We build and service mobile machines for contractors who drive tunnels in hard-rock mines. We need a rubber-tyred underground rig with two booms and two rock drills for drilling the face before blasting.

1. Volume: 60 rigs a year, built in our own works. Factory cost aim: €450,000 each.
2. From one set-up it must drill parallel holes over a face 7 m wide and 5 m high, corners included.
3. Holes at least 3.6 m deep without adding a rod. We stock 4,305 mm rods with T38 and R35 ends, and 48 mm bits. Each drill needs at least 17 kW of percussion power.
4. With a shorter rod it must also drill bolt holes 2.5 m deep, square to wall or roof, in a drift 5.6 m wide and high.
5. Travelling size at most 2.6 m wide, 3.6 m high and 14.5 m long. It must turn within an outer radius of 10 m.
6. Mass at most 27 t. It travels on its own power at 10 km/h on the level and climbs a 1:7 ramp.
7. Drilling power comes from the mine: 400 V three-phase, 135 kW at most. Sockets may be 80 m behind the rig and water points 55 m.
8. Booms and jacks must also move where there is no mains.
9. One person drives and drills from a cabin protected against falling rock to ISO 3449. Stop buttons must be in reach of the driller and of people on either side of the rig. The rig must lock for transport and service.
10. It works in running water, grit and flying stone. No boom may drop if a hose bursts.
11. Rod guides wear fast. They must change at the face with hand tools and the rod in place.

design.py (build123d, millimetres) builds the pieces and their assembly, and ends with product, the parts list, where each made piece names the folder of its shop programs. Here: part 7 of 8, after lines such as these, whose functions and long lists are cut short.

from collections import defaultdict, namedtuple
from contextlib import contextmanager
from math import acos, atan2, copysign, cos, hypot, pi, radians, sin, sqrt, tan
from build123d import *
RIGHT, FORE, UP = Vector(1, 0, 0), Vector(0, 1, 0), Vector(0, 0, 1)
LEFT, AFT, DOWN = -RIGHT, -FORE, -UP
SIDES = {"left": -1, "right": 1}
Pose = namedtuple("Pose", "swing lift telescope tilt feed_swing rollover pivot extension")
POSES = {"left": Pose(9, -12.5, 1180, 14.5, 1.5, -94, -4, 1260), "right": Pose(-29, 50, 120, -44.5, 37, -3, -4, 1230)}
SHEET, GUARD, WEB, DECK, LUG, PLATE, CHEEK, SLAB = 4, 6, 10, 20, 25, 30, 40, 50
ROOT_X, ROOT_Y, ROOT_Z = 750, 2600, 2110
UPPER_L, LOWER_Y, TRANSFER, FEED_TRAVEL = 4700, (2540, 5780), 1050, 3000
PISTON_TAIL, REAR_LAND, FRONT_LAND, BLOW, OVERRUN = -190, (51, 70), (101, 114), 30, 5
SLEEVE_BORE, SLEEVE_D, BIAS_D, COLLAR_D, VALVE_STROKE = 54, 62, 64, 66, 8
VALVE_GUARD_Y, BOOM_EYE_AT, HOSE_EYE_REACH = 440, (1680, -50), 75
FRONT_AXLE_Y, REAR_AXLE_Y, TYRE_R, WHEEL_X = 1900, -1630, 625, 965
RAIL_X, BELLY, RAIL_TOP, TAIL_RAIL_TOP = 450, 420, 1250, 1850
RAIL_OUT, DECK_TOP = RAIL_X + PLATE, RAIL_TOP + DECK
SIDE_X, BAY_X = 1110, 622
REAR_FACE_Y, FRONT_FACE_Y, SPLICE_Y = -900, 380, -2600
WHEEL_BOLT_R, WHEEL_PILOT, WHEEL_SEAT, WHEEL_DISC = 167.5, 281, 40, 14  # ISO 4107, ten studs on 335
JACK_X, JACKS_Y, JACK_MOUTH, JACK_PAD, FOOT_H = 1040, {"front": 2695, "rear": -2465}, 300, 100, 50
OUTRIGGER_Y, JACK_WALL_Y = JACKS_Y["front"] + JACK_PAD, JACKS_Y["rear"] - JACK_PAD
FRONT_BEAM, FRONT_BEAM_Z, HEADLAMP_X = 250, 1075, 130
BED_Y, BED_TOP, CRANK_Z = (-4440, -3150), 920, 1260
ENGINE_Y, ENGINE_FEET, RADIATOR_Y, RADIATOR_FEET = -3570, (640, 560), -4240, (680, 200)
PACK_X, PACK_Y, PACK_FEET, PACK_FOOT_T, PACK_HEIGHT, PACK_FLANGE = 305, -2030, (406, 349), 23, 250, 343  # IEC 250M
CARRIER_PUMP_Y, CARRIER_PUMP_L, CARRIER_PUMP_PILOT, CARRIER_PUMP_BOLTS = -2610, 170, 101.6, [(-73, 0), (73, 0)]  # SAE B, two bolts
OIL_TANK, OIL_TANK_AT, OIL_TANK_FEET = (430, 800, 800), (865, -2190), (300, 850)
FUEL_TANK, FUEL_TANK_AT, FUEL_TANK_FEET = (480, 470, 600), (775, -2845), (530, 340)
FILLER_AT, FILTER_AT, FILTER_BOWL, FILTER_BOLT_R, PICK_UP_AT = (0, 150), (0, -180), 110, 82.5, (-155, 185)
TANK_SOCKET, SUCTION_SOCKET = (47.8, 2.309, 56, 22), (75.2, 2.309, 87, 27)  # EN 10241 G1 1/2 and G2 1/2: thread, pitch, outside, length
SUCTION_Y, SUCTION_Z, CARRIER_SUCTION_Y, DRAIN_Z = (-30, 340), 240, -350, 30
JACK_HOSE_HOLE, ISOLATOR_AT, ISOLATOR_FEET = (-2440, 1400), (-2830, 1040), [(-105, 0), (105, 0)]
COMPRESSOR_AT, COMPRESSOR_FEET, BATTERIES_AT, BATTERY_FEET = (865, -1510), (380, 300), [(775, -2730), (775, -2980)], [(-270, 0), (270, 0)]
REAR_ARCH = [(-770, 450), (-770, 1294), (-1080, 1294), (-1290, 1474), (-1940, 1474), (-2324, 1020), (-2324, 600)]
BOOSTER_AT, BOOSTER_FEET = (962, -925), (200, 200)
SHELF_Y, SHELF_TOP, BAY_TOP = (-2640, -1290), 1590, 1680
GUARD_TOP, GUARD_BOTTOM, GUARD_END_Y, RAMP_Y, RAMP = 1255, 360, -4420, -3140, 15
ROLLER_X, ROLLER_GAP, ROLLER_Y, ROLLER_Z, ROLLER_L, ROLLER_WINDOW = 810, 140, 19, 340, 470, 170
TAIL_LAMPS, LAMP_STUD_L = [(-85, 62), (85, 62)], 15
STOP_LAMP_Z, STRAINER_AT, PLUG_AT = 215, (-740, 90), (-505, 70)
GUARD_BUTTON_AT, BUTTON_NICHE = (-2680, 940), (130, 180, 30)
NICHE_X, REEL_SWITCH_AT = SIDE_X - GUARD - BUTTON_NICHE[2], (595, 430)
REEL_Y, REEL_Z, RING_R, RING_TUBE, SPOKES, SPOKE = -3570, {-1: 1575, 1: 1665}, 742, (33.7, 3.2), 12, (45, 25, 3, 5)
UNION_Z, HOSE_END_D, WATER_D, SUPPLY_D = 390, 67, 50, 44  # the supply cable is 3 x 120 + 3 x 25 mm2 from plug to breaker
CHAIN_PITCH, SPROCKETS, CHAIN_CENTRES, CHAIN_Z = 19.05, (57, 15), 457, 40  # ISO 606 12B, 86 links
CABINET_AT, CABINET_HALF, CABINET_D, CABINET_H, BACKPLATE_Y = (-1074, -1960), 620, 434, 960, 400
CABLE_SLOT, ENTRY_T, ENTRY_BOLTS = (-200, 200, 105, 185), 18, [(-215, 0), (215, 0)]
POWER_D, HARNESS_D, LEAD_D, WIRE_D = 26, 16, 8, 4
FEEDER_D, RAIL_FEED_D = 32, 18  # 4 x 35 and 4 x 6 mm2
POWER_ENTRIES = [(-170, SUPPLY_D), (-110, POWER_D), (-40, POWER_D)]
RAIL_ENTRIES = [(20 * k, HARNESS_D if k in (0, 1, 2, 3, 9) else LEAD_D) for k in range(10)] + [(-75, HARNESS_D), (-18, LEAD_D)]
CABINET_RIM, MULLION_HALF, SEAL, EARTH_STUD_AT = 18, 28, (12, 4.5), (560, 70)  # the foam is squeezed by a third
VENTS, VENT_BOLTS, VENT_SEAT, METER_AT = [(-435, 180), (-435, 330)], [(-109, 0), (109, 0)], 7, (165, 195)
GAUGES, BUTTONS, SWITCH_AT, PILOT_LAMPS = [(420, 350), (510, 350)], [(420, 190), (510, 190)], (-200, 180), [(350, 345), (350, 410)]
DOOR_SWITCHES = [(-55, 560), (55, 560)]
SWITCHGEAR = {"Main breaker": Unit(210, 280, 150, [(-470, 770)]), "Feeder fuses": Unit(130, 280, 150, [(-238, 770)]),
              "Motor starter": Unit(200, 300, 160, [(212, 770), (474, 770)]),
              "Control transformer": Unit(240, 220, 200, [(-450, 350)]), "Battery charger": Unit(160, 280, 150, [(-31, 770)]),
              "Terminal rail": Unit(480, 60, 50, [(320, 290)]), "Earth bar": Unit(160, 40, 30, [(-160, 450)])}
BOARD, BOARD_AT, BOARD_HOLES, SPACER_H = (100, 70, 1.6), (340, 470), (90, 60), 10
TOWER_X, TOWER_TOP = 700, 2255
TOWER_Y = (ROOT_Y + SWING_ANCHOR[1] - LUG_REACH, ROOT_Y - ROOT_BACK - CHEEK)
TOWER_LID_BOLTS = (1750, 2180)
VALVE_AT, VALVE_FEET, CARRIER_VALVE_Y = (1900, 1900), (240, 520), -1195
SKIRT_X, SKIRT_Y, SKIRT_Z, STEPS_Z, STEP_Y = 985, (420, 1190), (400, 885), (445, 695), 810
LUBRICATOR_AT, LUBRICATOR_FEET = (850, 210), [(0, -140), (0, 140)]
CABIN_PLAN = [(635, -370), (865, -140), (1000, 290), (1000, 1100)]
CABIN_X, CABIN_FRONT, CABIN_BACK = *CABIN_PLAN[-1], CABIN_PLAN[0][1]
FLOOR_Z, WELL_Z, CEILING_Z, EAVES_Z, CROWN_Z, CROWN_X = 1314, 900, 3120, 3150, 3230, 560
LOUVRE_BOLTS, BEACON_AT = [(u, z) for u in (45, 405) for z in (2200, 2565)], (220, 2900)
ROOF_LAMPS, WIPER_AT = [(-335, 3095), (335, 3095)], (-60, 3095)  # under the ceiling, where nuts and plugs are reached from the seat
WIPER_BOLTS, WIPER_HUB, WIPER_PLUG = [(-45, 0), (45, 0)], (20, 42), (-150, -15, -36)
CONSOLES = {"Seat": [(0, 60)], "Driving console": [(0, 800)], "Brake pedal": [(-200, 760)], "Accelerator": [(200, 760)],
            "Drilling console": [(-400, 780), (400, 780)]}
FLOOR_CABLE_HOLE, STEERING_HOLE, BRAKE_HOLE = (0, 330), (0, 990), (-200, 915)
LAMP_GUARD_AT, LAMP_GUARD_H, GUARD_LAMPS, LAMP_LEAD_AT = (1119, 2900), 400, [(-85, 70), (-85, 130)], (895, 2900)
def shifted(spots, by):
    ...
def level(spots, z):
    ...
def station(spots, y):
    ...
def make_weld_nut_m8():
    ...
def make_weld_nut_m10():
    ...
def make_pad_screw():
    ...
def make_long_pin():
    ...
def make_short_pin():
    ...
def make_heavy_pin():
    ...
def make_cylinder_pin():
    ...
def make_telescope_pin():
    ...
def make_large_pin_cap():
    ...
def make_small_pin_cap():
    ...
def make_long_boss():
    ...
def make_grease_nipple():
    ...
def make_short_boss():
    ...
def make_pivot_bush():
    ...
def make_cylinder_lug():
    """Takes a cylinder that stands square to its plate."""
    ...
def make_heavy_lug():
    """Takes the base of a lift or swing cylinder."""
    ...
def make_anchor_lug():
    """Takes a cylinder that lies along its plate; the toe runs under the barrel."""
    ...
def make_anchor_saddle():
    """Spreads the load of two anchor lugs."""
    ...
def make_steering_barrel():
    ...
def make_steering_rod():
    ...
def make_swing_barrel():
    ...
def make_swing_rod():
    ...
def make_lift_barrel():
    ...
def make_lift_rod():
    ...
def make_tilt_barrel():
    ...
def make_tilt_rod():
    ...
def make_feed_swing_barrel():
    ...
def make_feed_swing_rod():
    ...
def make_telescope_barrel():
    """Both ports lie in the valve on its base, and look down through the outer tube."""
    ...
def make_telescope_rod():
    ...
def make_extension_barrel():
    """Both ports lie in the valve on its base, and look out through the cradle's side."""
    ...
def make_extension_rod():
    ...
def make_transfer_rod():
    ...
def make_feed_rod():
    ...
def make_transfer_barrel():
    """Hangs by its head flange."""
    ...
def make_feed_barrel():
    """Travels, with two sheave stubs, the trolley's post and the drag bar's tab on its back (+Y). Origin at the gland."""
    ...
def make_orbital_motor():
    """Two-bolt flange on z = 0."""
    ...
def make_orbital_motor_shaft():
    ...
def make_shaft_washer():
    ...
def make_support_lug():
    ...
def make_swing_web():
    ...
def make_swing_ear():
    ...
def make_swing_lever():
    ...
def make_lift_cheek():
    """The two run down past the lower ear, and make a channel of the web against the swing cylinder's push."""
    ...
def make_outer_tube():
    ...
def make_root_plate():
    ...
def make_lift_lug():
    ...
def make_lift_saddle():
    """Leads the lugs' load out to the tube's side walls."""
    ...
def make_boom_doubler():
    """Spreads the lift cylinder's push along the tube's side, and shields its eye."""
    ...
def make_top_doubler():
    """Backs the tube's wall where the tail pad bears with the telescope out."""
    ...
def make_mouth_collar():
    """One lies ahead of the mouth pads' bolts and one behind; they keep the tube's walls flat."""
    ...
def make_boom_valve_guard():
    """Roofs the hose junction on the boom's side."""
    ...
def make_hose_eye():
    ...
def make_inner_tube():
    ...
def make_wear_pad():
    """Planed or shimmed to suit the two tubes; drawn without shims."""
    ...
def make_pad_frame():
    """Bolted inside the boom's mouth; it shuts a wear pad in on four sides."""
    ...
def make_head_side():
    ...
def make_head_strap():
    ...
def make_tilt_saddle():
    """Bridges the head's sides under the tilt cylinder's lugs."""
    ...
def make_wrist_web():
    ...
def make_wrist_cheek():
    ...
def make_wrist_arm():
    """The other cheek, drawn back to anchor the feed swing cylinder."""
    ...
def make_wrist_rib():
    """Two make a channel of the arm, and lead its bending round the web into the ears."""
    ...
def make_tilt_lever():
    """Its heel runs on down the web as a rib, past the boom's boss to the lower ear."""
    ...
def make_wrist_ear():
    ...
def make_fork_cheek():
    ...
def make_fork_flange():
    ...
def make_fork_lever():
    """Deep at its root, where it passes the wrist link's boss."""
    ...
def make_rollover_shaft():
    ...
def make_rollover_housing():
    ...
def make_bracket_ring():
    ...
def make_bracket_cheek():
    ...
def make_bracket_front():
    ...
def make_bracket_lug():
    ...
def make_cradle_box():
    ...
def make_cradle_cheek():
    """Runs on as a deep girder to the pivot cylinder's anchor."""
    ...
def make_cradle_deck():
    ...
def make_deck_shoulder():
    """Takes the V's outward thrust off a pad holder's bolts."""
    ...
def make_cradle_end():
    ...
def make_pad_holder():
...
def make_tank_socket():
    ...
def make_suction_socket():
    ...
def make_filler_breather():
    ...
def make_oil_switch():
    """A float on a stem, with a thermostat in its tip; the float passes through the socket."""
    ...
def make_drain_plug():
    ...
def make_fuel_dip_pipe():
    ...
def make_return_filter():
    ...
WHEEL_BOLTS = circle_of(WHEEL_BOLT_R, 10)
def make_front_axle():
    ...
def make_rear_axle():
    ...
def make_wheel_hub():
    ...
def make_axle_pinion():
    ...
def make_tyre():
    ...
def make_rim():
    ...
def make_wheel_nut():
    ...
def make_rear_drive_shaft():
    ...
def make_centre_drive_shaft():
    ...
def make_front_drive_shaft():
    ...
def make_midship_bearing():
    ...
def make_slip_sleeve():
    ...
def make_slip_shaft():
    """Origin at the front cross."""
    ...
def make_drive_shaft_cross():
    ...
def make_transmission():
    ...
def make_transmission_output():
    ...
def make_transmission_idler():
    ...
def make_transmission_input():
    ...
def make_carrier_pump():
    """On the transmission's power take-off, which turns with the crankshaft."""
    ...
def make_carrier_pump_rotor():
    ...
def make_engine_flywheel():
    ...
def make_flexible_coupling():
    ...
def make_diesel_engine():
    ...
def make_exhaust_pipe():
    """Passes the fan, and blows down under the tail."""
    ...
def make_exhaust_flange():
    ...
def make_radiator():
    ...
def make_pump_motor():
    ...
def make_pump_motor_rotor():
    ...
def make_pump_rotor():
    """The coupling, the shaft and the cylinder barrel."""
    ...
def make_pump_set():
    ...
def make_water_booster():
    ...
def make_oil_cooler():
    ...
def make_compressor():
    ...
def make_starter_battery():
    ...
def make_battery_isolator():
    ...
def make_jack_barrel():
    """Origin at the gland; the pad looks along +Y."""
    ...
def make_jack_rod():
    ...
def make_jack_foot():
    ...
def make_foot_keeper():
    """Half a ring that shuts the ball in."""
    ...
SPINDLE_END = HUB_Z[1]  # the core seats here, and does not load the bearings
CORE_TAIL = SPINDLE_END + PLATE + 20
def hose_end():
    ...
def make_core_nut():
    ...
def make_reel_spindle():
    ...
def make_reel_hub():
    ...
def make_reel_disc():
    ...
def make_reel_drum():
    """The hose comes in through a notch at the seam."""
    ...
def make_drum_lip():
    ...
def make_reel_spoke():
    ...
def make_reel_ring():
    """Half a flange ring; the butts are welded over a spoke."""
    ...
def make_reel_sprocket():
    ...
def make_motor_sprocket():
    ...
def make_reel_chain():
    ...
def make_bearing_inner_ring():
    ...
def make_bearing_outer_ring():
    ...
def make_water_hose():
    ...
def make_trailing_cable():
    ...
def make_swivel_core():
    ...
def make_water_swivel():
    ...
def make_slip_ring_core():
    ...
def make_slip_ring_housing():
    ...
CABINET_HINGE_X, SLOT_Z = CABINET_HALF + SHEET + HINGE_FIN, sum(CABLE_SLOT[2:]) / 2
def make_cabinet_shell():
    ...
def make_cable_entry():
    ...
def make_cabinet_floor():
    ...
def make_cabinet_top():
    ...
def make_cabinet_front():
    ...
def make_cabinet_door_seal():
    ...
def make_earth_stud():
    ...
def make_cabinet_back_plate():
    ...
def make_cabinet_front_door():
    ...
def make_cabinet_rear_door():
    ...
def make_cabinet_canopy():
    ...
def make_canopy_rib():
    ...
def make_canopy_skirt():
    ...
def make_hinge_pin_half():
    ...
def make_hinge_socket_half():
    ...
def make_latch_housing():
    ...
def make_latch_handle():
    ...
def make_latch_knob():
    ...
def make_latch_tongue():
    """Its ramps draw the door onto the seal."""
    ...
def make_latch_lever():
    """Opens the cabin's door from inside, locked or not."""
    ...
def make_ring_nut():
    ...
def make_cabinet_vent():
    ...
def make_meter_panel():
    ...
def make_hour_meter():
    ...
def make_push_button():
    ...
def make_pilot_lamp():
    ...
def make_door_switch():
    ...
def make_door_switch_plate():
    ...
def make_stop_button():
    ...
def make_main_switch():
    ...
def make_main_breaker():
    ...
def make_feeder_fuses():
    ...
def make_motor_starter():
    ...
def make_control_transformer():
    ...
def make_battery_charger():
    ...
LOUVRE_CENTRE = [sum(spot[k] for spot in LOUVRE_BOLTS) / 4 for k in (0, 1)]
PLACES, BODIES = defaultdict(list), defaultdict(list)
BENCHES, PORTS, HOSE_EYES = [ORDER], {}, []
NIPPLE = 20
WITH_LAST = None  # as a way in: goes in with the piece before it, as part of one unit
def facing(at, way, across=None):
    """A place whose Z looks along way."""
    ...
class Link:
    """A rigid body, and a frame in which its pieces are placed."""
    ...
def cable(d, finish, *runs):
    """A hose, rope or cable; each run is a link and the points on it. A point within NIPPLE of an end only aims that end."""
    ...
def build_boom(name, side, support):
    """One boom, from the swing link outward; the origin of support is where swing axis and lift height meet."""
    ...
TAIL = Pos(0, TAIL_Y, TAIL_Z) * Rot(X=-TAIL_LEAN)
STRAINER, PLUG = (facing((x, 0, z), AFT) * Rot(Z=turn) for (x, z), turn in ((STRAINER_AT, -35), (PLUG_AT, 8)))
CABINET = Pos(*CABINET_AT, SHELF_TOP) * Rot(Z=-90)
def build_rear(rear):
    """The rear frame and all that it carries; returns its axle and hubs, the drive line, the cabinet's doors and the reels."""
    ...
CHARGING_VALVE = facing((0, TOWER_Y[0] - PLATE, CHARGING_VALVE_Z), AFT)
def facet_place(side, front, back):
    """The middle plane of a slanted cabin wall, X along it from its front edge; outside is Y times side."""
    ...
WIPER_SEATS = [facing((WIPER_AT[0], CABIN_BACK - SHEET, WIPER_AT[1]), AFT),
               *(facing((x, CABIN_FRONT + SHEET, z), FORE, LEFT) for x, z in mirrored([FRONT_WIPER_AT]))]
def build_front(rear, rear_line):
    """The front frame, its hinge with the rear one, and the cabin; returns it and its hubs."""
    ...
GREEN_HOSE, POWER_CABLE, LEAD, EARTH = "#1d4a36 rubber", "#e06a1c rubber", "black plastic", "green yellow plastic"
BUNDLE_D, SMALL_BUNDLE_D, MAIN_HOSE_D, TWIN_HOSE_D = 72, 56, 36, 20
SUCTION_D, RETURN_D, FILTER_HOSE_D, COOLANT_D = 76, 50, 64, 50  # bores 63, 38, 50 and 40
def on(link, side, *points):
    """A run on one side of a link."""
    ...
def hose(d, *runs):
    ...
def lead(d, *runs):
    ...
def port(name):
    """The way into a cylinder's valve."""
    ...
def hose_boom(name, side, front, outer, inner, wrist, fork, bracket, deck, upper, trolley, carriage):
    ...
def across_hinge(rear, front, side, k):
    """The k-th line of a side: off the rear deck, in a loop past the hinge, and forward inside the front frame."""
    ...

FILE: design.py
def backward(*runs):
    return [(link, *reversed(points)) for link, *points in reversed(runs)]


def core_tail(side):
    """The way out of a swivel's or slip ring's core, in the engine bay."""
    return [(side * (RAIL_OUT + SPINDLE_END - CORE_TAIL - out), REEL_Y, REEL_Z[side]) for out in (0, NIPPLE)]


def hose_carrier(rear, front, beam, reels):
    bank_z, valve_z, window_z = VALVE_AT[1] - 285, DECK_TOP + 140, SHELF_TOP + SLOT_Z
    jack_top, ledge = JACK_MOUTH + 985, REAR_ARCH[1][1] + GUARD
    for (name, side), reel in zip(SIDES.items(), reels):
        riser = on(front, side, (340, 1000, 1110), (370, 1260, 1320), (720, 1430, 1370), (800, 1690, 1400))
        pressure = on(rear, side, (PACK_X + 110, -1300, 1520), (500, -1160, 1435))
        back = (rear, (BOOSTER_AT[0] - 75, -900, 1420), (715, -865, 1525), (510, -910, 1500)) if side > 0 else (
            rear, (BOOSTER_AT[0] - 75, -860, 1600), (400, -910, 1615), (-135, -935, 1560))
        water = rear, (-BOOSTER_AT[0], BOOSTER_AT[1] + 140, ledge + 65), (-885, -750, 1435), (-790, -770, 1510), (side * 380 - 190, -980, 1500)
        for k, (d, start) in enumerate(((MAIN_HOSE_D, pressure), (RETURN_D, back), (MAIN_HOSE_D, water))):
            hose(d, start, *across_hinge(rear, front, side, k), riser, on(front, side, (735, 1830 + 50 * k, bank_z)))
        hose(POWER_D, on(rear, side, (95, -1150, valve_z), (PACK_X - 65, -1140, 1480)))  # the carrier's oil, by a check valve into the boom's line
        hose(TWIN_HOSE_D, on(rear, side, (95, -1400, valve_z), (250, -1420, 1320), (520, -1580, 1310), (575, -1780, 1330), (570, -2100, 1350),
                             (560, -2350, 1370), (BAY_X, *JACK_HOSE_HOLE), (850, -2480, 1310), (JACK_X - 45, JACKS_Y["rear"], jack_top)))
        hose(TWIN_HOSE_D, on(front, side, (720, 1975, bank_z), (790, 2120, 1400), (960, 2340, 1330), (JACK_X, JACKS_Y["front"] - 45, jack_top)))
        hose(TWIN_HOSE_D, on(rear, side, (25, CARRIER_VALVE_Y - 273, valve_z), (20, -1700, 1370), (15, -2500, 1370), (180, -2595, 1600),
                             (215, -3005, 1635), (RAIL_X - 145, REEL_Y + CHAIN_CENTRES, REEL_Z[side])))
        hose(HARNESS_D, (rear, (COMPRESSOR_AT[0] - 160, -1520, window_z), (580, -1500, 1730), (side * 450, -1150, 1680)),
             *across_hinge(rear, front, side, 3)[:1],
             on(front, side, (610, -350, 840), (700, -100, 1120), (820, 130, 1130), (*LUBRICATOR_AT, SKIRT_Z[0] + WEB + 630)))
        hose(HARNESS_D, on(front, side, (LUBRICATOR_AT[0], LUBRICATOR_AT[1] - 108, 900), (870, -15, 795), (850, -30, 560), (680, 60, 560),
                           (520, 120, 1050), (390, 260, 1160), (390, 520, 1160)), riser, on(front, side, (790, 1830, bank_z)))
        d, finish, outlet = (SUPPLY_D, POWER_CABLE, -82) if side > 0 else (WATER_D, RUBBER, -100)
        cable(d, finish, (reel, (0, outlet, UNION_Z + 210), (100, -205, 540), (205, -215, 490), (290, -140, 455), hose_end()))

    def from_tank(y, socket):
        return [(OIL_TANK_AT[0] - OIL_TANK[0] / 2 - socket[3] - x, OIL_TANK_AT[1] + y, SHELF_TOP + GUARD + SUCTION_Z) for x in (0, NIPPLE)]

    hose(SUCTION_D, (rear, *from_tank(SUCTION_Y[1], SUCTION_SOCKET), (430, -1765, 1850), (325, -1570, 1795), (PACK_X, -1350, 1660)))
    hose(SUCTION_D, (rear, *from_tank(SUCTION_Y[0], SUCTION_SOCKET), (330, -2210, 1850), (60, -2050, 1870), (-40, -1780, 1870), (-170, -1520, 1820),
                     (-PACK_X, -1350, 1660)))
    hose(RETURN_D, (rear, *from_tank(CARRIER_SUCTION_Y, TANK_SOCKET), (400, -2560, 1825), (130, -2570, 1700), (15, -2560, 1480),
                    (0, CARRIER_PUMP_Y + 60, CRANK_Z + 52)))
    hose(FILTER_HOSE_D, (rear, (BOOSTER_AT[0], BOOSTER_AT[1], ledge + 620), (930, -1030, 2095), (705, -1590, 2360), (735, -1945, 2485),
                         (OIL_TANK_AT[0], OIL_TANK_AT[1] + FILTER_AT[1] + 62, 2470)))  # cooler to filter
    hose(WATER_D, (rear, *core_tail(-1), (-225, -3420, 1635), (-300, -2695, 1990), (300, -1500, 1965), (515, -1065, 1550), (680, -935, 1515),
                   (BOOSTER_AT[0] - 75, -950, 1520)))  # swivel to cooler
    hose(WATER_D, (rear, (BOOSTER_AT[0] - 75, -860, 1700), (0, -900, 1700), (-600, -935, 1655), (-775, -1125, 1545), (-885, -1130, 1445),
                   (-BOOSTER_AT[0], BOOSTER_AT[1] - 140, ledge + 65)))  # cooler to booster
    hose(MAIN_HOSE_D, (rear, (95, -1005, valve_z), (350, -985, 1410), (620, -960, 1380), (BOOSTER_AT[0] - 75, -990, 1380)))  # carrier's return
    core_y = RADIATOR_Y + 60
    hose(COOLANT_D, (rear, (60, ENGINE_Y - 370, 1780), (130, -4060, 1820), (220, core_y, 1850)))
    hose(COOLANT_D, (rear, (130, ENGINE_Y - 380, 1150), (190, -4060, 1100), (260, core_y, 1040)))
    hose(MAIN_HOSE_D, (rear, (255, -2820, 1200), (380, -3150, 1220), (380, -3850, 1220), (350, core_y, 1200)))  # converter oil, out and back
    hose(LEAD_D, (rear, (*shifted([PICK_UP_AT], FUEL_TANK_AT)[0], GUARD_BOTTOM + FUEL_TANK[2] + 38), (560, -2630, 1250), (440, -2625, 1370),
                  (320, -2900, 1420), (190, -3300, 1450)))  # fuel

    # At the tail
    tail = rear.moved(TAIL)
    hose(WATER_D, (rear, (-ROLLER_X, REEL_Y - 620, 1790), (-875, -4340, 1720)), (tail, (-ROLLER_X, ROLLER_Y, 480), (-940, -135, 345)),
         (tail.moved(STRAINER), (-190 - NIPPLE, 0, 130), (-190, 0, 130)))
    cable(WATER_D, "#5a4f4c rubber", (tail.moved(STRAINER), (190, 0, 130), (330, 10, 140), (480, 50, 170)))
    cable(SUPPLY_D, POWER_CABLE, (rear, (ROLLER_X, REEL_Y - 515, 1830), (820, -4305, 1605)), (tail, (ROLLER_X, ROLLER_Y, 470), (770, -105, 375)),
          (rear, (640, -4685, 1150), (280, -4735, 625), (465, -4750, 290), (725, -4820, 520), (340, -4800, 860)),
          (tail.moved(PLUG), (445, 0, 160), (245, 0, 150)))


def hose_controls(rear, front, beam):
    """The carrier pump serves steering and brakes first, and the carrier's valve bank gets the rest."""
    column_y, pedal = CONSOLES["Driving console"][0][1] + 70, Vector(*CONSOLES["Brake pedal"][0], FLOOR_Z + WEB) + (0, 85, 50)

    def from_valve(x):
        return front.moved(CHARGING_VALVE), (x, -55, 45), (x, -55 - NIPPLE, 45), (x, -250, 90)

    def from_cabin(start, hole, dx, dy=0):
        """Forward out of a unit, and down through floor and deck."""
        start, x, y = Vector(start) + RIGHT * dx, hole[0] + dx, hole[1] + dy
        bend = x, start.Y + (y - start.Y) / sqrt(2), FLOOR_Z + (start.Z - FLOOR_Z) / sqrt(2)
        return front, start, start + FORE * NIPPLE, bend, (x, y, FLOOR_Z), (x, y, RAIL_TOP - 10)

    hose(POWER_D, (rear, (0, CARRIER_PUMP_Y + CARRIER_PUMP_L, CRANK_Z + 25), (0, -2200, 1325), (-20, -1680, 1330), (-170, -1480, 1330), (-250, -1100, 1345)),
         *across_hinge(rear, front, -1, 4), (front, (-280, 1000, 1060), (-130, 1330, 1160)), *backward(from_valve(-110)))
    hose(MAIN_HOSE_D, (rear, (95, -1050, DECK_TOP + 140), (280, -1030, 1390)), *across_hinge(rear, front, 1, 5),
         (front, (270, 1000, 1060), (100, 1330, 1160)), *backward(from_valve(80)))  # the rest of the flow, and the return
    hose(MAIN_HOSE_D, from_cabin((0, column_y, 1450), STEERING_HOLE, 0, 12), (front, (0, 1030, 1125), (0, 1170, 1030), (0, 1350, 1130)), *backward(from_valve(0)))
    for name, side in SIDES.items():  # each pair joins the steering wheel's unit to one cylinder's valve
        hose(TWIN_HOSE_D, from_cabin((0, column_y, 1410), STEERING_HOLE, side * 11, -16),
             on(front, side, (70, 850, 1130), (260, 620, 1113), (300, FRONT_FACE_Y + 60, 1113), (300, FRONT_FACE_Y - 100, 1113), (430, -60, 1030)),
             (PORTS[f"{name} steering"], (130, 0, 160)), port(f"{name} steering"))
    hose(TWIN_HOSE_D, from_cabin(pedal, BRAKE_HOLE, 0, 10), (front, (-190, 1010, 1140), (-140, 1170, 1080), (-70, 1360, 1180)), *backward(from_valve(-55)))
    hose(HARNESS_D, from_cabin(pedal, BRAKE_HOLE, -18, -10), (front, (-215, 990, 1110), (-170, 1150, 1010), (-40, 1700, 980), (0, FRONT_AXLE_Y, TYRE_R + 200)))
    hose(HARNESS_D, from_cabin(pedal, BRAKE_HOLE, 18, -10), (front, (-80, 850, 1085), (250, 700, 1085)), *backward(*across_hinge(rear, front, 1, 4)),
         (rear, (250, -1100, 1330), (170, -1480, 1320), (40, -1600, 1320), (0, REAR_AXLE_Y, RAIL_TOP - 10), (90, -1630, 1020),
          (0, REAR_AXLE_Y, TYRE_R + 260)), (beam, (0, REAR_AXLE_Y, TYRE_R + 200)))

def wire_rear(rear, front, doors):
    cabinet = rear.moved(CABINET)

    def terminal(name, k, across, way):
        """The way out of a unit's upper (1) or lower (-1) terminal strip."""
        unit = SWITCHGEAR[name]
        x, z = unit.spots[k]
        return [(x + across, BACKPLATE_Y - 0.4 * unit.d, z + way * (unit.h / 2 + out)) for out in (0, 20)]

    def leaving(x):
        return [(x, CABINET_D + dy, SLOT_Z) for dy in (-45, -ENTRY_T, 5, 90)]

    def from_rail(k):
        return cabinet, *terminal("Terminal rail", 0, 20 * k - 220, -1), (80 + 20 * k, BACKPLATE_Y - 65, SLOT_Z + 35), (20 + 20 * k, BACKPLATE_Y - 68,
                SLOT_Z + 3), *leaving(RAIL_ENTRIES[k][0])

    def at_board(u, v):
        return [(BOARD_AT[0] + u, BACKPLATE_Y - SPACER_H - 5, BOARD_AT[1] + v * out) for out in (30, 55)]

    def at_isolator(across, way):
        return [(-RAIL_OUT - 35, ISOLATOR_AT[0] + across, ISOLATOR_AT[1] + way * out) for out in (90, 70)]

    # 400 V
    spindle = [(x, REEL_Y, REEL_Z[1]) for x in (RAIL_X - 25, RAIL_X, RAIL_OUT + UNION_Z + 120)]
    cable(SUPPLY_D, POWER_CABLE, (cabinet, *terminal("Main breaker", 0, 80, -1), (-340, 265, 475), (-215, 180, 315), (-165, 240, 200), *leaving(POWER_ENTRIES[0][0])),
          (rear, (-265, -1810, 1895), (145, -2590, 2035), (200, -3205, 1750), (260, -3505, 1695), *spindle))
    cable(POWER_D, LEAD, (cabinet, *terminal("Motor starter", 0, -60, -1), (-10, 185, 400), (-115, 225, 185), *leaving(POWER_ENTRIES[1][0])),
          (rear, (-PACK_X - 110, -1890, 1810)))
    cable(POWER_D, LEAD, (cabinet, *terminal("Motor starter", 1, 0, -1), (325, 245, 455), (-30, 205, 225), *leaving(POWER_ENTRIES[2][0])),
          (rear, (-480, -1970, 1750), (-365, -2170, 1800), (5, -2085, 1770), (PACK_X - 110, -1990, 1780)))
    breaker, fuses = SWITCHGEAR["Main breaker"], SWITCHGEAR["Feeder fuses"]
    link = [(unit.spots[0][0] + way * unit.w / 2, BACKPLATE_Y - 45, unit.spots[0][1]) for unit, way in ((breaker, 1), (fuses, -1))]
    lead(SUPPLY_D, (cabinet, *link))
    for k, (across, *bight) in enumerate(((5, -53, 270, 450), (42, 95, 290, 400))):
        lead(FEEDER_D, (cabinet, *terminal("Feeder fuses", 0, across, -1), bight, *terminal("Motor starter", k, -85, -1)[::-1]))
    lead(LEAD_D, (cabinet, *terminal("Feeder fuses", 0, -50, -1), (-400, 370, 545), *terminal("Control transformer", 0, -70, 1)[::-1]))
    lead(LEAD_D, (cabinet, *terminal("Control transformer", 0, 90, 1), *terminal("Battery charger", 0, -50, -1)[::-1]))
    lead(RAIL_FEED_D, (cabinet, *terminal("Feeder fuses", 0, -25, -1), (-150, 375, 520), (0, 375, 460), *terminal("Terminal rail", 0, -220, 1)[::-1]))
    lead(HARNESS_D, from_rail(0), (rear, (-480, -1950, 1800), (-540, -1600, 1820), (-575, -1100, 1595), (-625, -960, 1590),
                                   (-BOOSTER_AT[0] + 122, -1000, 1950)))
    lead(HARNESS_D, from_rail(1), (rear, (-400, -2050, 2000), (300, -1650, 1950), (570, -1580, 1740), (COMPRESSOR_AT[0] - 160, -1580, 1735)))

    # Earth: from the supply's earth core to the bar on the welded back plate, and on to each door
    cable(HARNESS_D, EARTH, (cabinet, *terminal("Main breaker", 0, 40, -1), (-320, 365, 550), *terminal("Earth bar", 0, -50, 1)[::-1]))
    for door, side in zip(doors, (-1, 1)):
        stud = [(EARTH_STUD_AT[0], y, EARTH_STUD_AT[1]) for y in (30, 13)]
        cable(WIRE_D, EARTH, (cabinet, *terminal("Earth bar", 0, 60 * side, -1), (60 * side - 160, 300, 220)),
              on(cabinet, side, (300, 200, 50), (480, 170, 40)), on(door, side, *stud))

    # 24 V
    lead(HARNESS_D, (cabinet, *terminal("Battery charger", 0, 50, -1), *terminal("Terminal rail", 0, -180, 1)[::-1]))
    for u, across in ((-30, -80), (-10, -100)):
        lead(WIRE_D, (cabinet, *at_board(u, 1), (280, 380, 540), *terminal("Terminal rail", 0, across, 1)[::-1]))
    lead(WIRE_D, (cabinet, *at_board(30, -1), *terminal("Terminal rail", 0, 50, 1)[::-1]))
    for k in (0, 1):
        lead(WIRE_D, (cabinet, *at_board(8, -1), (385, 355, 370), (430, 360, 480), *terminal("Motor starter", k, 70, -1)[::-1]))
    for door, side, (x, z), depth in zip(doors, (-1, 1), (SWITCH_AT, METER_AT), (33, 43)):
        lead(LEAD_D, (cabinet, *terminal("Terminal rail", 0, 180 + 20 * side, -1), (480, 320, 110), (220, 310, 50), (side * 220, 220, 50),
                      (side * 520, 220, 90)),
             (door, (side * 480, 90, 110), (x + side * 25, depth + 50, z), (x, depth + NIPPLE, z), (x, depth, z)))
    lead(WIRE_D, (doors[1], (METER_AT[0] + 85, 35, METER_AT[1]), *station([*BUTTONS, *GAUGES[::-1], *PILOT_LAMPS], 35)))
    lead(WIRE_D, (doors[1], *station([PILOT_LAMPS[1], (265, 380), (METER_AT[0] + 50, METER_AT[1] + 35)], 35)))  # common return
    first, second = ([(x, SHEET + out, z) for out in (40, 55)] for x, z in DOOR_SWITCHES)
    lead(WIRE_D, (cabinet, *terminal("Terminal rail", 0, -140, 1), (150, 300, 420), (70, 120, 545), *second[::-1]))
    lead(WIRE_D, (cabinet, *second, (0, 95, 560), *first[::-1]))
    lead(WIRE_D, (cabinet, *first, (-120, 140, 560), (-440, 280, 570), *terminal("Main breaker", 0, -90, -1)[::-1]))
    posts = [[(-x + dx, y, GUARD_BOTTOM + WEB + 237) for dx in (-200, 200)] for x, y in BATTERIES_AT]
    aft = [(-440, -2150, 1760), (-585, -2630, 1570)]
    lead(HARNESS_D, (rear, posts[0][0], (-975, -2855, 660), posts[1][0]))
    lead(HARNESS_D, (rear, posts[1][1], *at_isolator(0, -1)))
    lead(HARNESS_D, from_rail(2), (rear, *aft, (-570, -2670, 1100), posts[0][1]))
    lead(HARNESS_D, from_rail(3), (rear, *aft, *at_isolator(-40, 1)))
    for k, start in enumerate(([posts[0][1], (-535, -2660, 1155)], [*at_isolator(40, 1)[::-1], (-530, -2690, 1290)])):
        lead(HARNESS_D, (rear, *start, (-440, -2635, 1375), (-390, -2880, 1315), (-190, -3350, 1250 + 50 * k)))  # starter
    lead(LEAD_D, from_rail(4), (rear, (-400, -2500, 1850), (-200, -3000, 1800), (0, ENGINE_Y + 370, 1720)))  # diesel's stop solenoid
    for side in (-1, 1):
        lead(LEAD_D, from_rail(6 + side), on(rear, side, (400, -2400, 1850), (560, -2620, 1550), (900, -2670, 1120), (1025, -2680, 1030),
                                             (NICHE_X - 35, GUARD_BUTTON_AT[0], GUARD_BUTTON_AT[1] + 9)))
        lamps = [(ROLLER_X + x, y + 20, ROLLER_Z + ROLLER_L + 90) for x, y in TAIL_LAMPS]
        lead(LEAD_D, from_rail(7 + side), on(rear, side, (330, -2450, 2100), (400, -2900, 2100), (430, -4200, 1990), (470, -4385, 1920),
                                             (635, -4345, 1880)), on(rear.moved(TAIL), side, lamps[0]))
        lead(LEAD_D, on(rear.moved(TAIL), side, lamps[0], (ROLLER_X, 120, 880), lamps[1]))
        lead(LEAD_D, on(rear.moved(TAIL), side, lamps[0], (650, 130, 855), (600, 70, 650), (620, 115, 300), (ROLLER_X, LAMP_STUD_L, STOP_LAMP_Z)))
        lead(LEAD_D, on(rear.moved(TAIL), side, lamps[0], (635, 140, 855), (575, 95, 600), (REEL_SWITCH_AT[0], LAMP_STUD_L, REEL_SWITCH_AT[1])))
    console = (0, CONSOLES["Driving console"][0][1] - 70, FLOOR_Z + 120)
    lead(HARNESS_D, (cabinet, *terminal("Terminal rail", 0, -40, -1), (285, 275, 155), (210, 275, 125), *leaving(RAIL_ENTRIES[9][0])),
         (rear, (-505, -2100, 1740), (-575, -1700, 1625), (-560, -1150, 1420)), across_hinge(rear, front, -1, 4)[0],
         (front, (-350, -100, 1200), (-75, 280, 1240), (*FLOOR_CABLE_HOLE, FLOOR_Z), (0, 450, 1420), console))
    # Tramming: direction, gear and accelerator go to the gearbox's valves and on to the diesel's governor
    lead(HARNESS_D, (front, Vector(console) + (-20, 0, 20), (-10, 440, 1440), (-5, FLOOR_CABLE_HOLE[1] - 20, FLOOR_Z), (-90, 265, 1238), (-370, -100, 1220)),
         *backward(across_hinge(rear, front, -1, 5)[0]),
         (rear, (-540, -1150, 1350), (-585, -1700, 1340), (-590, -2250, 1350), (-580, -2480, 1400), (-490, -2560, 1435),
          (-370, -2620, 1450), (-255, -2700, 1450)))
    lead(LEAD_D, (rear, (-180, -2800, 1550), (-190, -2900, 1620), (-120, -3100, 1640), (-60, ENGINE_Y + 370, 1680)))
    lead(HARNESS_D, (cabinet, *terminal("Terminal rail", 0, -20, -1), (250, 270, 110), (20, 250, 110), *leaving(RAIL_ENTRIES[10][0])),
         (rear, (-480, -1780, 1810), (-330, -1560, 1800), (-150, -1420, 1620), (-40, CARRIER_VALVE_Y - 161, DECK_TOP + 190)))  # the carrier's valve bank
    oil_switch, chink = rear.moved(PLACES["Oil switch"][0]), BAY_X + SHEET + 10  # its lead rises between hood and tank
    lead(LEAD_D, (cabinet, *terminal("Terminal rail", 0, 0, -1), (270, 260, 85), (60, 260, 85), *leaving(RAIL_ENTRIES[11][0])),
         (rear, (-470, -1900, 1850), (-250, -1950, 2080), (300, -2020, 2060), (530, -2060, 1870), (BAY_X - 15, -2080, 1860),
          (chink, -2090, 1920), (chink, -2100, 2000), (chink, -2180, 2330), (chink, -2200, 2420)), (oil_switch, (-15 - NIPPLE, 0, 35), (-15, 0, 35)))


def wire_front(front):
    floor, half = FLOOR_Z + WEB + LEAD_D, LAMP_GUARD_H / 2
    for side in (-1, 1):
        console, quarter = on(front, side, (80, 800, floor + 60)), front.moved(facet_place(side, CABIN_PLAN[2], CABIN_PLAN[1]))
        down = on(front, side, (40, 730, floor + 60), (20, 430, 1380), (18, FLOOR_CABLE_HOLE[1], FLOOR_Z), (120, 275, 1235))
        lead(HARNESS_D, console, on(front, side, (290, 780, floor + 60)))
        lead(HARNESS_D, down, on(front, side, (305, 305, 1185), (310, 520, 1170), (310, 1100, 1180), (330, 1300, 1330), (720, 1480, 1325),
                                 (795, 1710, 1470), (770, 1830, VALVE_AT[1] - 285)))
        lead(LEAD_D, down, on(front, side, (300, 300, 1190), (300, 520, 1190), (100, 1200, 1200), (30, 1600, 1350), (15, TOWER_Y[1], DECK_TOP + 80),
                              (HEADLAMP_X, OUTRIGGER_Y + PLATE + FRONT_BEAM / 2 - 45, 1300)))
        lead(LEAD_D, down, on(front, side, (465, 255, 1275), (700, 190, 1200), (980, 30, 935), (LUBRICATOR_AT[0] + 165, LUBRICATOR_AT[1] - 85, 700)))
        up = on(front, side, (80, 850, floor + 30), (250, 980, 1360), (700, 1050, 1380), (850, 1060, 1450), (885, 1060, 1650), (885, 1050, 2700),
                (895, 1015, 2855))
        guard = front.moved(Pos(side * LAMP_GUARD_AT[0], CABIN_FRONT + SHEET, LAMP_GUARD_AT[1]))
        lead(LEAD_D, up, on(front, side, *((LAMP_LEAD_AT[0], CABIN_FRONT + dy, LAMP_LEAD_AT[1]) for dy in (-25, 0, 25))),
             on(guard, side, (-260, 120, -75), (-155, 70, half - 90)))
        lead(LEAD_D, on(guard, side, (-155, 70, half - 110), (-245, 70, -10), (-155, 70, 110 - half)))
        lead(LEAD_D, on(guard, side, (-155, 70, 80 - half), (-255, 110, -195), (-155, 130, -half - 90)))
        lead(LEAD_D, up, on(front, side, (860, 850, 3050), (840, 300, 3030)),
             (quarter, (BEACON_AT[0], side * (SHEET / 2 - LAMP_STUD_L), BEACON_AT[1])))
        lead(LEAD_D, (quarter, (BEACON_AT[0], side * (SHEET / 2 - LAMP_STUD_L), BEACON_AT[1]), (BEACON_AT[0], -side * 50, BEACON_AT[1] - 70),
                      (LOUVRE_CENTRE[0], -side * 60, LOUVRE_CENTRE[1] + 200)))
    for x, z in ROOF_LAMPS:
        lead(LEAD_D, up, (front, (820, 930, 3000), (700, 750, 3040), (x, -200, 3100), (x, CABIN_BACK - SHEET + LAMP_STUD_L, z)))
    for seat in map(front.moved, WIPER_SEATS):
        plug = Vector(WIPER_PLUG)
        lead(LEAD_D, up, (front, (820, 930, 3000), (700, 750, 3040)), (seat, plug + (-70, 15, -110), plug + LEFT * NIPPLE, plug))
    lead(LEAD_D, down, (front, (290, 300, 1195), (290, 520, 1195), (230, 1200, 1210), (200, 1400, 1400)),
         (front.moved(CHARGING_VALVE), (130, -55 - NIPPLE, 45), (130, -55, 45)))  # parking brake valve
    lead(LEAD_D, (front, (200, 845, floor + 20), (190, 890, floor + 30), (130, 880, floor + 55), (80, 840, floor + 60)))  # accelerator


def build_rig():
    rear = Link("rear frame")
    beam, rear_hubs, line, doors, reels = build_rear(rear)
    front, front_hubs = build_front(rear, line)
    booms = {name: build_boom(name, side, front.moved(Pos(side * ROOT_X, ROOT_Y, ROOT_Z))) for name, side in SIDES.items()}
    for eye, plate in HOSE_EYES:
        eye.fit("Hose grommet", facing((0, WEB / 2, HOSE_EYE_REACH), AFT), [AFT * 20, UP * 300], snap=plate)
    front.fit("Tower lid", Pos(Z=TOWER_TOP))
    front.fasten("Bolt M10x20", level(mirrored([(TOWER_X - PLATE / 2, y) for y in TOWER_LID_BOLTS]), TOWER_TOP + GUARD), UP)
    for hub in rear_hubs + front_hubs:
        hub.fit("Rim")
        WHEELS.append([hub.name, hub.fit("Tyre", way=WITH_LAST)])
        hub.fasten("Wheel nut", level(WHEEL_BOLTS, WHEEL_SEAT + WHEEL_DISC), UP)
    for name, side in SIDES.items():
        hose_boom(name, side, front, *booms[name])
    hose_carrier(rear, front, beam, reels)
    hose_controls(rear, front, beam)
    wire_rear(rear, front, doors)
    wire_front(front)


WHEELS, DRIVEN_WHEEL = [], "rear left wheel"


def aimed(**poses):
    axes = "boom swing", "boom lift", "telescope", "feed tilt", "feed swing", "rollover", "cradle pivot", "feed extension"
    return {f"{name} {axis}": goal - now for name, pose in poses.items() for axis, goal, now in zip(axes, pose, POSES[name])}


def both(joint, value):
    return {joint.format(name): value for name in SIDES}


SHOW = [
    {"move": aimed(left=Pose(12, 20, 700, -20, -12, 0, 0, 700), right=Pose(-12, 5, 600, -5, 12, 50, 0, 700)), "seconds": 2},
    {"move": both("{} feed extension", 0) | both("{} percussion", -BLOW) | both("{} shuttle", -VALVE_STROKE), "seconds": 0.6},
    {"move": both("{} drill feed", FEED_TRAVEL) | both("{} rotation", -1440) | both("{} percussion", 0) | both("{} shuttle",
            0) | both("{} pump shaft", 1440), "seconds": 2, "steady": True},
    {"move": both("{} drill feed", 0), "seconds": 0.8},
    {"move": both("{} beam transfer", 500) | both("{} cradle pivot", -12) | both("front {} jack", -200) | both("rear {} jack", -200), "seconds": 0.8},
    {"move": {DRIVEN_WHEEL: -36, "water reel": -36, "cable reel": 45}, "seconds": 1.2},
    {"move": {"steering": 15}, "seconds": 0.8},
]


# ---------------------------------------------------------------- materials and finishes

S355, S235, CRMO, CASE_STEEL = "structural steel S355", "mild steel S235", "alloy steel 42CrMo4", "case-hardening steel 16MnCr5"
WEAR_STEEL = "wear steel 450 HB"
STAINLESS, ALUMINIUM, BRONZE, ACETAL = "stainless steel 316", "aluminium 6063-T6", "phosphor bronze", "acetal (POM)"
ORANGE, NAVY, BLUE, GREY, BLACK = "#e8480c paint", "#10154f paint", "#123c8c paint", "#71808c paint", "#1c1c1e paint"
STEEL, DARK_STEEL, CHROME, ZINC, RUBBER = "steel", "blackened steel", "chrome", "zinc steel", "black rubber"
ROLLOVER = "helical hydraulic rotary actuator, piston 260, 360 degrees, 26800 N m at 210 bar, with counterbalance valve"
EPDM, FOAM = "rubber EPDM", "foam EPDM"
HOSE_DRUM = "six-groove hose drum 300 on a stub axle"
RETURN_BEARING, PULL_BEARING = "sealed roller bearing NNF 5005, 25 x 47 x 30", "sealed roller bearing NNF 5008, 40 x 68 x 38"
CHUCK_BEARING = "cylindrical roller thrust bearing 81112, 60 x 85 x 17"
ENGINE = "four-cylinder diesel motor 110 kW with catalyser and 24 V starter, on rubber feet"
WIPER_MOTOR = "oscillating wiper motor 24 V 30 W, with worm gear and park switch"
PUMP_MOTOR = "three-phase motor 55 kW 400 V, IEC 250M B35"
PUMP_SET = "piston pump 130 l/min and gear pump 65 l/min, with bell housing and coupling"
CARRIER_PUMP = "internal gear pump 32 cm3, 70 l/min, 210 bar"
AXLE = "planetary drive axle 20:1 with through drive and spring-applied wet brakes"
WHEEL = "mine tyre 12.00-24 on a rim 8.5-24"
TRANSMISSION = "powershift gearbox with torque converter, 110 kW"
HINGE_SHAFT = "drive shaft with two universal joints, slip spline and two midship bearings, 2500 N m"
GUIDE_ROLLER = "nylon guide roller 68 x 470 on a tapped axle"
SWIVEL, SLIP_RING = "water swivel G1 1/2, 25 bar", "slip ring, 4 x 315 A, 690 V"
HINGE, LATCH = "weld-on lift-off hinge 20 x 100", "quarter-turn latch with key lock, detent and adjustable tongue"


def copies(piece, shape):
    return [place * shape for place in PLACES[piece]]


def made(folder, material, finish):
    return {"folder": folder, "material": material, "finish": finish}


def bought(name, finish, material, kg, threads=()):
    return {"bought": name, "finish": finish, "material": material, "grams": round(1000 * kg), **({"threads": threads} if threads else {})}


if __name__ == "__main__":
    build_rig()
    assembly = Compound(children=[
        *copies("Weld nut M8", make_weld_nut_m8()),  # Weld nut M8
        *copies("Weld nut M10", make_weld_nut_m10()),  # Weld nut M10
        *copies("Pad screw", make_pad_screw()),  # Pad screw
        *copies("Long pin", make_long_pin()),  # Long pin
        *copies("Short pin", make_short_pin()),  # Short pin
        *copies("Heavy pin", make_heavy_pin()),  # Heavy pin
        *copies("Cylinder pin", make_cylinder_pin()),  # Cylinder pin
        *copies("Telescope pin", make_telescope_pin()),  # Telescope pin
        *copies("Large pin cap", make_large_pin_cap()),  # Large pin cap
        *copies("Small pin cap", make_small_pin_cap()),  # Small pin cap
        *copies("Long boss", make_long_boss()),  # Long boss
        *copies("Grease nipple", make_grease_nipple()),  # Grease nipple
        *copies("Short boss", make_short_boss()),  # Short boss
        *copies("Pivot bush", make_pivot_bush()),  # Pivot bush
        *copies("Cylinder lug", make_cylinder_lug()),  # Cylinder lug
        *copies("Heavy lug", make_heavy_lug()),  # Heavy lug
        *copies("Anchor lug", make_anchor_lug()),  # Anchor lug
        *copies("Anchor saddle", make_anchor_saddle()),  # Anchor saddle
        *copies("Steering barrel", make_steering_barrel()),  # Steering barrel
        *copies("Steering rod", make_steering_rod()),  # Steering rod
        *copies("Swing barrel", make_swing_barrel()),  # Swing barrel
        *copies("Swing rod", make_swing_rod()),  # Swing rod
        *copies("Lift barrel", make_lift_barrel()),  # Lift barrel
        *copies("Lift rod", make_lift_rod()),  # Lift rod
        *copies("Tilt barrel", make_tilt_barrel()),  # Tilt barrel
        *copies("Tilt rod", make_tilt_rod()),  # Tilt rod
        *copies("Feed swing barrel", make_feed_swing_barrel()),  # Feed swing barrel
        *copies("Feed swing rod", make_feed_swing_rod()),  # Feed swing rod
        *copies("Telescope barrel", make_telescope_barrel()),  # Telescope barrel
        *copies("Telescope rod", make_telescope_rod()),  # Telescope rod
        *copies("Extension barrel", make_extension_barrel()),  # Extension barrel
        *copies("Extension rod", make_extension_rod()),  # Extension rod
        *copies("Transfer rod", make_transfer_rod()),  # Transfer rod
        *copies("Feed rod", make_feed_rod()),  # Feed rod
        *copies("Transfer barrel", make_transfer_barrel()),  # Transfer barrel
        *copies("Feed barrel", make_feed_barrel()),  # Feed barrel
        *copies("Orbital motor", make_orbital_motor()),  # Orbital motor
        *copies("Orbital motor shaft", make_orbital_motor_shaft()),  # Orbital motor shaft
        *copies("Shaft washer", make_shaft_washer()),  # Shaft washer
        *copies("Support lug", make_support_lug()),  # Support lug
        *copies("Swing web", make_swing_web()),  # Swing web
        *copies("Swing ear", make_swing_ear()),  # Swing ear
        *copies("Swing lever", make_swing_lever()),  # Swing lever
        *copies("Lift cheek", make_lift_cheek()),  # Lift cheek
        *copies("Outer tube", make_outer_tube()),  # Outer tube
        *copies("Root plate", make_root_plate()),  # Root plate
        *copies("Lift lug", make_lift_lug()),  # Lift lug
        *copies("Lift saddle", make_lift_saddle()),  # Lift saddle
        *copies("Boom doubler", make_boom_doubler()),  # Boom doubler
        *copies("Top doubler", make_top_doubler()),  # Top doubler
        *copies("Mouth collar", make_mouth_collar()),  # Mouth collar
        *copies("Boom valve guard", make_boom_valve_guard()),  # Boom valve guard
        *copies("Hose eye", make_hose_eye()),  # Hose eye
        *copies("Inner tube", make_inner_tube()),  # Inner tube
        *copies("Wear pad", make_wear_pad()),  # Wear pad
        *copies("Pad frame", make_pad_frame()),  # Pad frame
        *copies("Head side", make_head_side()),  # Head side
        *copies("Head strap", make_head_strap()),  # Head strap
        *copies("Tilt saddle", make_tilt_saddle()),  # Tilt saddle
        *copies("Wrist web", make_wrist_web()),  # Wrist web
        *copies("Wrist cheek", make_wrist_cheek()),  # Wrist cheek
        *copies("Wrist arm", make_wrist_arm()),  # Wrist arm
        *copies("Wrist rib", make_wrist_rib()),  # Wrist rib
        *copies("Tilt lever", make_tilt_lever()),  # Tilt lever
        *copies("Wrist ear", make_wrist_ear()),  # Wrist ear
        *copies("Fork cheek", make_fork_cheek()),  # Fork cheek
        *copies("Fork flange", make_fork_flange()),  # Fork flange
        *copies("Fork lever", make_fork_lever()),  # Fork lever
        *copies("Rollover shaft", make_rollover_shaft()),  # Rollover shaft
        *copies("Rollover housing", make_rollover_housing()),  # Rollover housing
        *copies("Bracket ring", make_bracket_ring()),  # Bracket ring
        *copies("Bracket cheek", make_bracket_cheek()),  # Bracket cheek
        *copies("Bracket front", make_bracket_front()),  # Bracket front
        *copies("Bracket lug", make_bracket_lug()),  # Bracket lug
        *copies("Cradle box", make_cradle_box()),  # Cradle box
        *copies("Cradle cheek", make_cradle_cheek()),  # Cradle cheek
        *copies("Cradle deck", make_cradle_deck()),  # Cradle deck
        *copies("Deck shoulder", make_deck_shoulder()),  # Deck shoulder
        *copies("Cradle end", make_cradle_end()),  # Cradle end
        *copies("Pad holder", make_pad_holder()),  # Pad holder
        *copies("Slide pad", make_slide_pad()),  # Slide pad
        *copies("Lower beam", make_lower_beam()),  # Lower beam
        *copies("Upper beam", make_upper_beam()),  # Upper beam
        *copies("Lower wear strip", make_lower_wear_strip()),  # Lower wear strip
        *copies("Upper wear strip", make_upper_wear_strip()),  # Upper wear strip
        *copies("Lower end plate", make_lower_end_plate()),  # Lower end plate
        *copies("Transfer lug", make_transfer_lug()),  # Transfer lug
        *copies("Transfer foot", make_transfer_foot()),  # Transfer foot
        *copies("Transfer gusset", make_transfer_gusset()),  # Transfer gusset
        *copies("Nose plate", make_nose_plate()),  # Nose plate
        *copies("Nose skid", make_nose_skid()),  # Nose skid
        *copies("Nose bumper", make_nose_bumper()),  # Nose bumper
        *copies("Centraliser half", make_centraliser_half()),  # Centraliser half
        *copies("Guide bush", make_guide_bush()),  # Guide bush
        *copies("Front rod guide", make_front_rod_guide()),  # Front rod guide
        *copies("Middle rod guide", make_middle_rod_guide()),  # Middle rod guide
        *copies("Feed end plate", make_feed_end_plate()),  # Feed end plate
        *copies("Drum slide", make_drum_slide()),  # Drum slide
        *copies("Hose guard", make_hose_guard()),  # Hose guard
        *copies("Drag bar", make_drag_bar()),  # Drag bar
        *copies("Hose post", make_hose_post()),  # Hose post
        *copies("Hose post foot", make_hose_post_foot()),  # Hose post foot
        *copies("Carriage plate", make_carriage_plate()),  # Carriage plate
        *copies("Carriage rope anchor", make_carriage_rope_anchor()),  # Carriage rope anchor
        *copies("Pull rope anchor", make_pull_rope_anchor()),  # Pull rope anchor
        *copies("Beam rope anchor", make_beam_rope_anchor()),  # Beam rope anchor
        *copies("Return rope socket", make_return_rope_socket()),  # Return rope socket
        *copies("Pull rope socket", make_pull_rope_socket()),  # Pull rope socket
        *copies("Rope shims", make_rope_shims()),  # Rope shims
        *copies("Return sheave", make_return_sheave()),  # Return sheave
        *copies("Pull sheave", make_pull_sheave()),  # Pull sheave
        *copies("Return inner ring", make_return_inner_ring()),  # Return inner ring
        *copies("Return outer ring", make_return_outer_ring()),  # Return outer ring
        *copies("Pull inner ring", make_pull_inner_ring()),  # Pull inner ring
        *copies("Pull outer ring", make_pull_outer_ring()),  # Pull outer ring
        *copies("Trolley plate", make_trolley_plate()),  # Trolley plate
        *copies("Hose drum axle", make_hose_drum_axle()),  # Hose drum axle
        *copies("Hose drum", make_hose_drum()),  # Hose drum
        *copies("Hose manifold", make_hose_manifold()),  # Hose manifold
        *copies("Hose junction", make_hose_junction()),  # Hose junction
        *copies("Drill rear cover", make_drill_rear_cover()),  # Drill rear cover
        *copies("Valve cylinder", make_valve_cylinder()),  # Valve cylinder
        *copies("Piston cylinder", make_piston_cylinder()),  # Piston cylinder
        *copies("Sleeve valve", make_sleeve_valve()),  # Sleeve valve
        *copies("Drill piston", make_drill_piston()),  # Drill piston
        *copies("Stabiliser", make_stabiliser()),  # Stabiliser
        *copies("Thrust washer", make_thrust_washer()),  # Thrust washer
        *copies("Thrust rollers", make_thrust_rollers()),  # Thrust rollers
        *copies("Chuck bush", make_chuck_bush()),  # Chuck bush
        *copies("Dowel", make_dowel()),  # Dowel
        *copies("Lip seal 38", make_lip_seal_38()),  # Lip seal 38
        *copies("Lip seal 45", make_lip_seal_45()),  # Lip seal 45
        *copies("Lip seal 63", make_lip_seal_63()),  # Lip seal 63
        *copies("Lip seal 80", make_lip_seal_80()),  # Lip seal 80
        *copies("Gallery ring", make_gallery_ring()),  # Gallery ring
        *copies("Joint ring", make_joint_ring()),  # Joint ring
        *copies("Gallery plug", make_gallery_plug()),  # Gallery plug
        *copies("Hose adapter", make_hose_adapter()),  # Hose adapter
        *copies("Long adapter", make_long_adapter()),  # Long adapter
        *copies("Post adapter", make_post_adapter()),  # Post adapter
        *copies("Core plug", make_core_plug()),  # Core plug
        *copies("Gear housing", make_gear_housing()),  # Gear housing
        *copies("Gear cover", make_gear_cover()),  # Gear cover
        *copies("Chuck gear", make_chuck_gear()),  # Chuck gear
        *copies("Drill pinion", make_drill_pinion()),  # Drill pinion
        *copies("Flushing head", make_flushing_head()),  # Flushing head
        *copies("Accumulator", make_accumulator()),  # Accumulator
        *copies("Tie bolt", make_tie_bolt()),  # Tie bolt
        *copies("Shank adapter", make_shank_adapter()),  # Shank adapter
        *copies("Rod coupling", make_rod_coupling()),  # Rod coupling
        *copies("Drill rod", make_drill_rod()),  # Drill rod
        *copies("Button bit", make_button_bit()),  # Button bit
        *copies("Rear rail", make_rear_rail()),  # Rear rail
        *copies("Left tail rail", make_left_tail_rail()),  # Left tail rail
        *copies("Right tail rail", make_right_tail_rail()),  # Right tail rail
        *copies("Rear bulkhead", make_rear_bulkhead()),  # Rear bulkhead
        *copies("Hinge tongue", make_hinge_tongue()),  # Hinge tongue
        *copies("Lock lug", make_lock_lug()),  # Lock lug
        *copies("Lock bar", make_lock_bar()),  # Lock bar
        *copies("Lock pin", make_lock_pin()),  # Lock pin

        *copies("Bearing stand", make_bearing_stand()),  # Bearing stand
        *copies("Frame rib", make_frame_rib()),  # Frame rib
        *copies("Axle cross plate", make_axle_cross_plate()),  # Axle cross plate
        *copies("Axle hanger", make_axle_hanger()),  # Axle hanger
        *copies("Axle bush", make_axle_bush()),  # Axle bush
        *copies("Transmission plate", make_transmission_plate()),  # Transmission plate
        *copies("Rear deck", make_rear_deck()),  # Rear deck
        *copies("Engine bed", make_engine_bed()),  # Engine bed
        *copies("Jack wall", make_jack_wall()),  # Jack wall
        *copies("Lifting eye", make_lifting_eye()),  # Lifting eye
        *copies("Bay side", make_bay_side()),  # Bay side
        *copies("Rear mudguard", make_rear_mudguard()),  # Rear mudguard
        *copies("Wheel arch", make_wheel_arch()),  # Wheel arch
        *copies("Cabinet shelf", make_cabinet_shelf()),  # Cabinet shelf
        *copies("Tank shelf", make_tank_shelf()),  # Tank shelf
        *copies("Battery floor", make_battery_floor()),  # Battery floor
        *copies("Fuel tank floor", make_fuel_tank_floor()),  # Fuel tank floor
        *copies("Left reel guard", make_left_reel_guard()),  # Left reel guard
        *copies("Right reel guard", make_right_reel_guard()),  # Right reel guard
        *copies("Button niche", make_button_niche()),  # Button niche
        *copies("Guard rib", make_guard_rib()),  # Guard rib
        *copies("Left bumper", make_left_bumper()),  # Left bumper
        *copies("Right bumper", make_right_bumper()),  # Right bumper
        *copies("Bumper top", make_bumper_top()),  # Bumper top
        *copies("Tow lug", make_tow_lug()),  # Tow lug
        *copies("Tail panel", make_tail_panel()),  # Tail panel
        *copies("Tail ledge", make_tail_ledge()),  # Tail ledge
        *copies("Roller shelf", make_roller_shelf()),  # Roller shelf
        *copies("Tail grille", make_tail_grille()),  # Tail grille
        *copies("Roller axle", make_roller_axle()),  # Roller axle
        *copies("Guide roller", make_guide_roller()),  # Guide roller
        *copies("Engine hood top", make_engine_hood_top()),  # Engine hood top
        *copies("Engine hood side", make_engine_hood_side()),  # Engine hood side
        *copies("Pump hood top", make_pump_hood_top()),  # Pump hood top
        *copies("Pump hood bar", make_pump_hood_bar()),  # Pump hood bar
        *copies("Pump hood side", make_pump_hood_side()),  # Pump hood side
        *copies("Oil tank outer wall", make_oil_tank_outer_wall()),  # Oil tank outer wall
        *copies("Oil tank inner wall", make_oil_tank_inner_wall()),  # Oil tank inner wall
        *copies("Oil tank base", make_oil_tank_base()),  # Oil tank base
        *copies("Oil tank lid", make_oil_tank_lid()),  # Oil tank lid
        *copies("Fuel tank wall", make_fuel_tank_wall()),  # Fuel tank wall
        *copies("Fuel tank base", make_fuel_tank_base()),  # Fuel tank base
        *copies("Fuel tank lid", make_fuel_tank_lid()),  # Fuel tank lid
        *copies("Tank socket", make_tank_socket()),  # Tank socket
        *copies("Suction socket", make_suction_socket()),  # Suction socket
        *copies("Filler breather", make_filler_breather()),  # Filler breather
        *copies("Drain plug", make_drain_plug()),  # Drain plug
        *copies("Fuel dip pipe", make_fuel_dip_pipe()),  # Fuel dip pipe
        *copies("Return filter", make_return_filter()),  # Return filter
        *copies("Oil switch", make_oil_switch()),  # Oil switch
        *copies("Front axle", make_front_axle()),  # Front axle
        *copies("Rear axle", make_rear_axle()),  # Rear axle
        *copies("Wheel hub", make_wheel_hub()),  # Wheel hub
        *copies("Axle pinion", make_axle_pinion()),  # Axle pinion
        *copies("Tyre", make_tyre()),  # Tyre
        *copies("Rim", make_rim()),  # Rim
        *copies("Wheel nut", make_wheel_nut()),  # Wheel nut
        *copies("Rear drive shaft", make_rear_drive_shaft()),  # Rear drive shaft
        *copies("Centre drive shaft", make_centre_drive_shaft()),  # Centre drive shaft
        *copies("Front drive shaft", make_front_drive_shaft()),  # Front drive shaft
        *copies("Midship bearing", make_midship_bearing()),  # Midship bearing
        *copies("Slip sleeve", make_slip_sleeve()),  # Slip sleeve
        *copies("Slip shaft", make_slip_shaft()),  # Slip shaft
        *copies("Drive shaft cross", make_drive_shaft_cross()),  # Drive shaft cross
        *copies("Transmission", make_transmission()),  # Transmission
        *copies("Transmission output", make_transmission_output()),  # Transmission output
        *copies("Transmission idler", make_transmission_idler()),  # Transmission idler
        *copies("Transmission input", make_transmission_input()),  # Transmission input
        *copies("Carrier pump", make_carrier_pump()),  # Carrier pump
        *copies("Carrier pump rotor", make_carrier_pump_rotor()),  # Carrier pump rotor
        *copies("Engine flywheel", make_engine_flywheel()),  # Engine flywheel
        *copies("Flexible coupling", make_flexible_coupling()),  # Flexible coupling
        *copies("Diesel engine", make_diesel_engine()),  # Diesel engine
        *copies("Exhaust pipe", make_exhaust_pipe()),  # Exhaust pipe
        *copies("Exhaust flange", make_exhaust_flange()),  # Exhaust flange
        *copies("Radiator", make_radiator()),  # Radiator
        *copies("Pump motor", make_pump_motor()),  # Pump motor
        *copies("Pump motor rotor", make_pump_motor_rotor()),  # Pump motor rotor
        *copies("Pump rotor", make_pump_rotor()),  # Pump rotor
        *copies("Pump set", make_pump_set()),  # Pump set
        *copies("Water booster", make_water_booster()),  # Water booster
        *copies("Oil cooler", make_oil_cooler()),  # Oil cooler
        *copies("Compressor", make_compressor()),  # Compressor
        *copies("Starter battery", make_starter_battery()),  # Starter battery
        *copies("Battery isolator", make_battery_isolator()),  # Battery isolator
        *copies("Jack barrel", make_jack_barrel()),  # Jack barrel
        *copies("Jack rod", make_jack_rod()),  # Jack rod
        *copies("Jack foot", make_jack_foot()),  # Jack foot
        *copies("Foot keeper", make_foot_keeper()),  # Foot keeper
        *copies("Reel spindle", make_reel_spindle()),  # Reel spindle
        *copies("Reel hub", make_reel_hub()),  # Reel hub
        *copies("Reel disc", make_reel_disc()),  # Reel disc
        *copies("Reel drum", make_reel_drum()),  # Reel drum
        *copies("Drum lip", make_drum_lip()),  # Drum lip
        *copies("Reel spoke", make_reel_spoke()),  # Reel spoke
        *copies("Reel ring", make_reel_ring()),  # Reel ring
        *copies("Reel sprocket", make_reel_sprocket()),  # Reel sprocket
        *copies("Motor sprocket", make_motor_sprocket()),  # Motor sprocket
        *copies("Reel chain", make_reel_chain()),  # Reel chain
        *copies("Bearing inner ring", make_bearing_inner_ring()),  # Bearing inner ring
        *copies("Bearing outer ring", make_bearing_outer_ring()),  # Bearing outer ring
        *copies("Water hose", make_water_hose()),  # Water hose
        *copies("Trailing cable", make_trailing_cable()),  # Trailing cable
        *copies("Swivel core", make_swivel_core()),  # Swivel core
        *copies("Water swivel", make_water_swivel()),  # Water swivel
        *copies("Slip ring core", make_slip_ring_core()),  # Slip ring core
        *copies("Slip ring housing", make_slip_ring_housing()),  # Slip ring housing
        *copies("Core nut", make_core_nut()),  # Core nut
        *copies("Cabinet shell", make_cabinet_shell()),  # Cabinet shell
        *copies("Cable entry", make_cable_entry()),  # Cable entry
        *copies("Cabinet floor", make_cabinet_floor()),  # Cabinet floor
        *copies("Cabinet top", make_cabinet_top()),  # Cabinet top
        *copies("Cabinet front", make_cabinet_front()),  # Cabinet front
        *copies("Cabinet door seal", make_cabinet_door_seal()),  # Cabinet door seal
        *copies("Earth stud", make_earth_stud()),  # Earth stud
        *copies("Cabinet back plate", make_cabinet_back_plate()),  # Cabinet back plate
        *copies("Cabinet front door", make_cabinet_front_door()),  # Cabinet front door
        *copies("Cabinet rear door", make_cabinet_rear_door()),  # Cabinet rear door
        *copies("Cabinet canopy", make_cabinet_canopy()),  # Cabinet canopy
        *copies("Canopy rib", make_canopy_rib()),  # Canopy rib
        *copies("Canopy skirt", make_canopy_skirt()),  # Canopy skirt
        *copies("Hinge pin half", make_hinge_pin_half()),  # Hinge pin half
        *copies("Hinge socket half", make_hinge_socket_half()),  # Hinge socket half
        *copies("Latch housing", make_latch_housing()),  # Latch housing
        *copies("Latch handle", make_latch_handle()),  # Latch handle
        *copies("Latch knob", make_latch_knob()),  # Latch knob
        *copies("Latch tongue", make_latch_tongue()),  # Latch tongue
        *copies("Latch lever", make_latch_lever()),  # Latch lever
        *copies("Ring nut", make_ring_nut()),  # Ring nut
        *copies("Cabinet vent", make_cabinet_vent()),  # Cabinet vent
        *copies("Meter panel", make_meter_panel()),  # Meter panel
        *copies("Hour meter", make_hour_meter()),  # Hour meter
        *copies("Push button", make_push_button()),  # Push button
        *copies("Pilot lamp", make_pilot_lamp()),  # Pilot lamp
        *copies("Door switch", make_door_switch()),  # Door switch
        *copies("Door switch plate", make_door_switch_plate()),  # Door switch plate
        *copies("Stop button", make_stop_button()),  # Stop button
        *copies("Main switch", make_main_switch()),  # Main switch
        *copies("Main breaker", make_main_breaker()),  # Main breaker
        *copies("Feeder fuses", make_feeder_fuses()),  # Feeder fuses
        *copies("Motor starter", make_motor_starter()),  # Motor starter
        *copies("Control transformer", make_control_transformer()),  # Control transformer
        *copies("Battery charger", make_battery_charger()),  # Battery charger
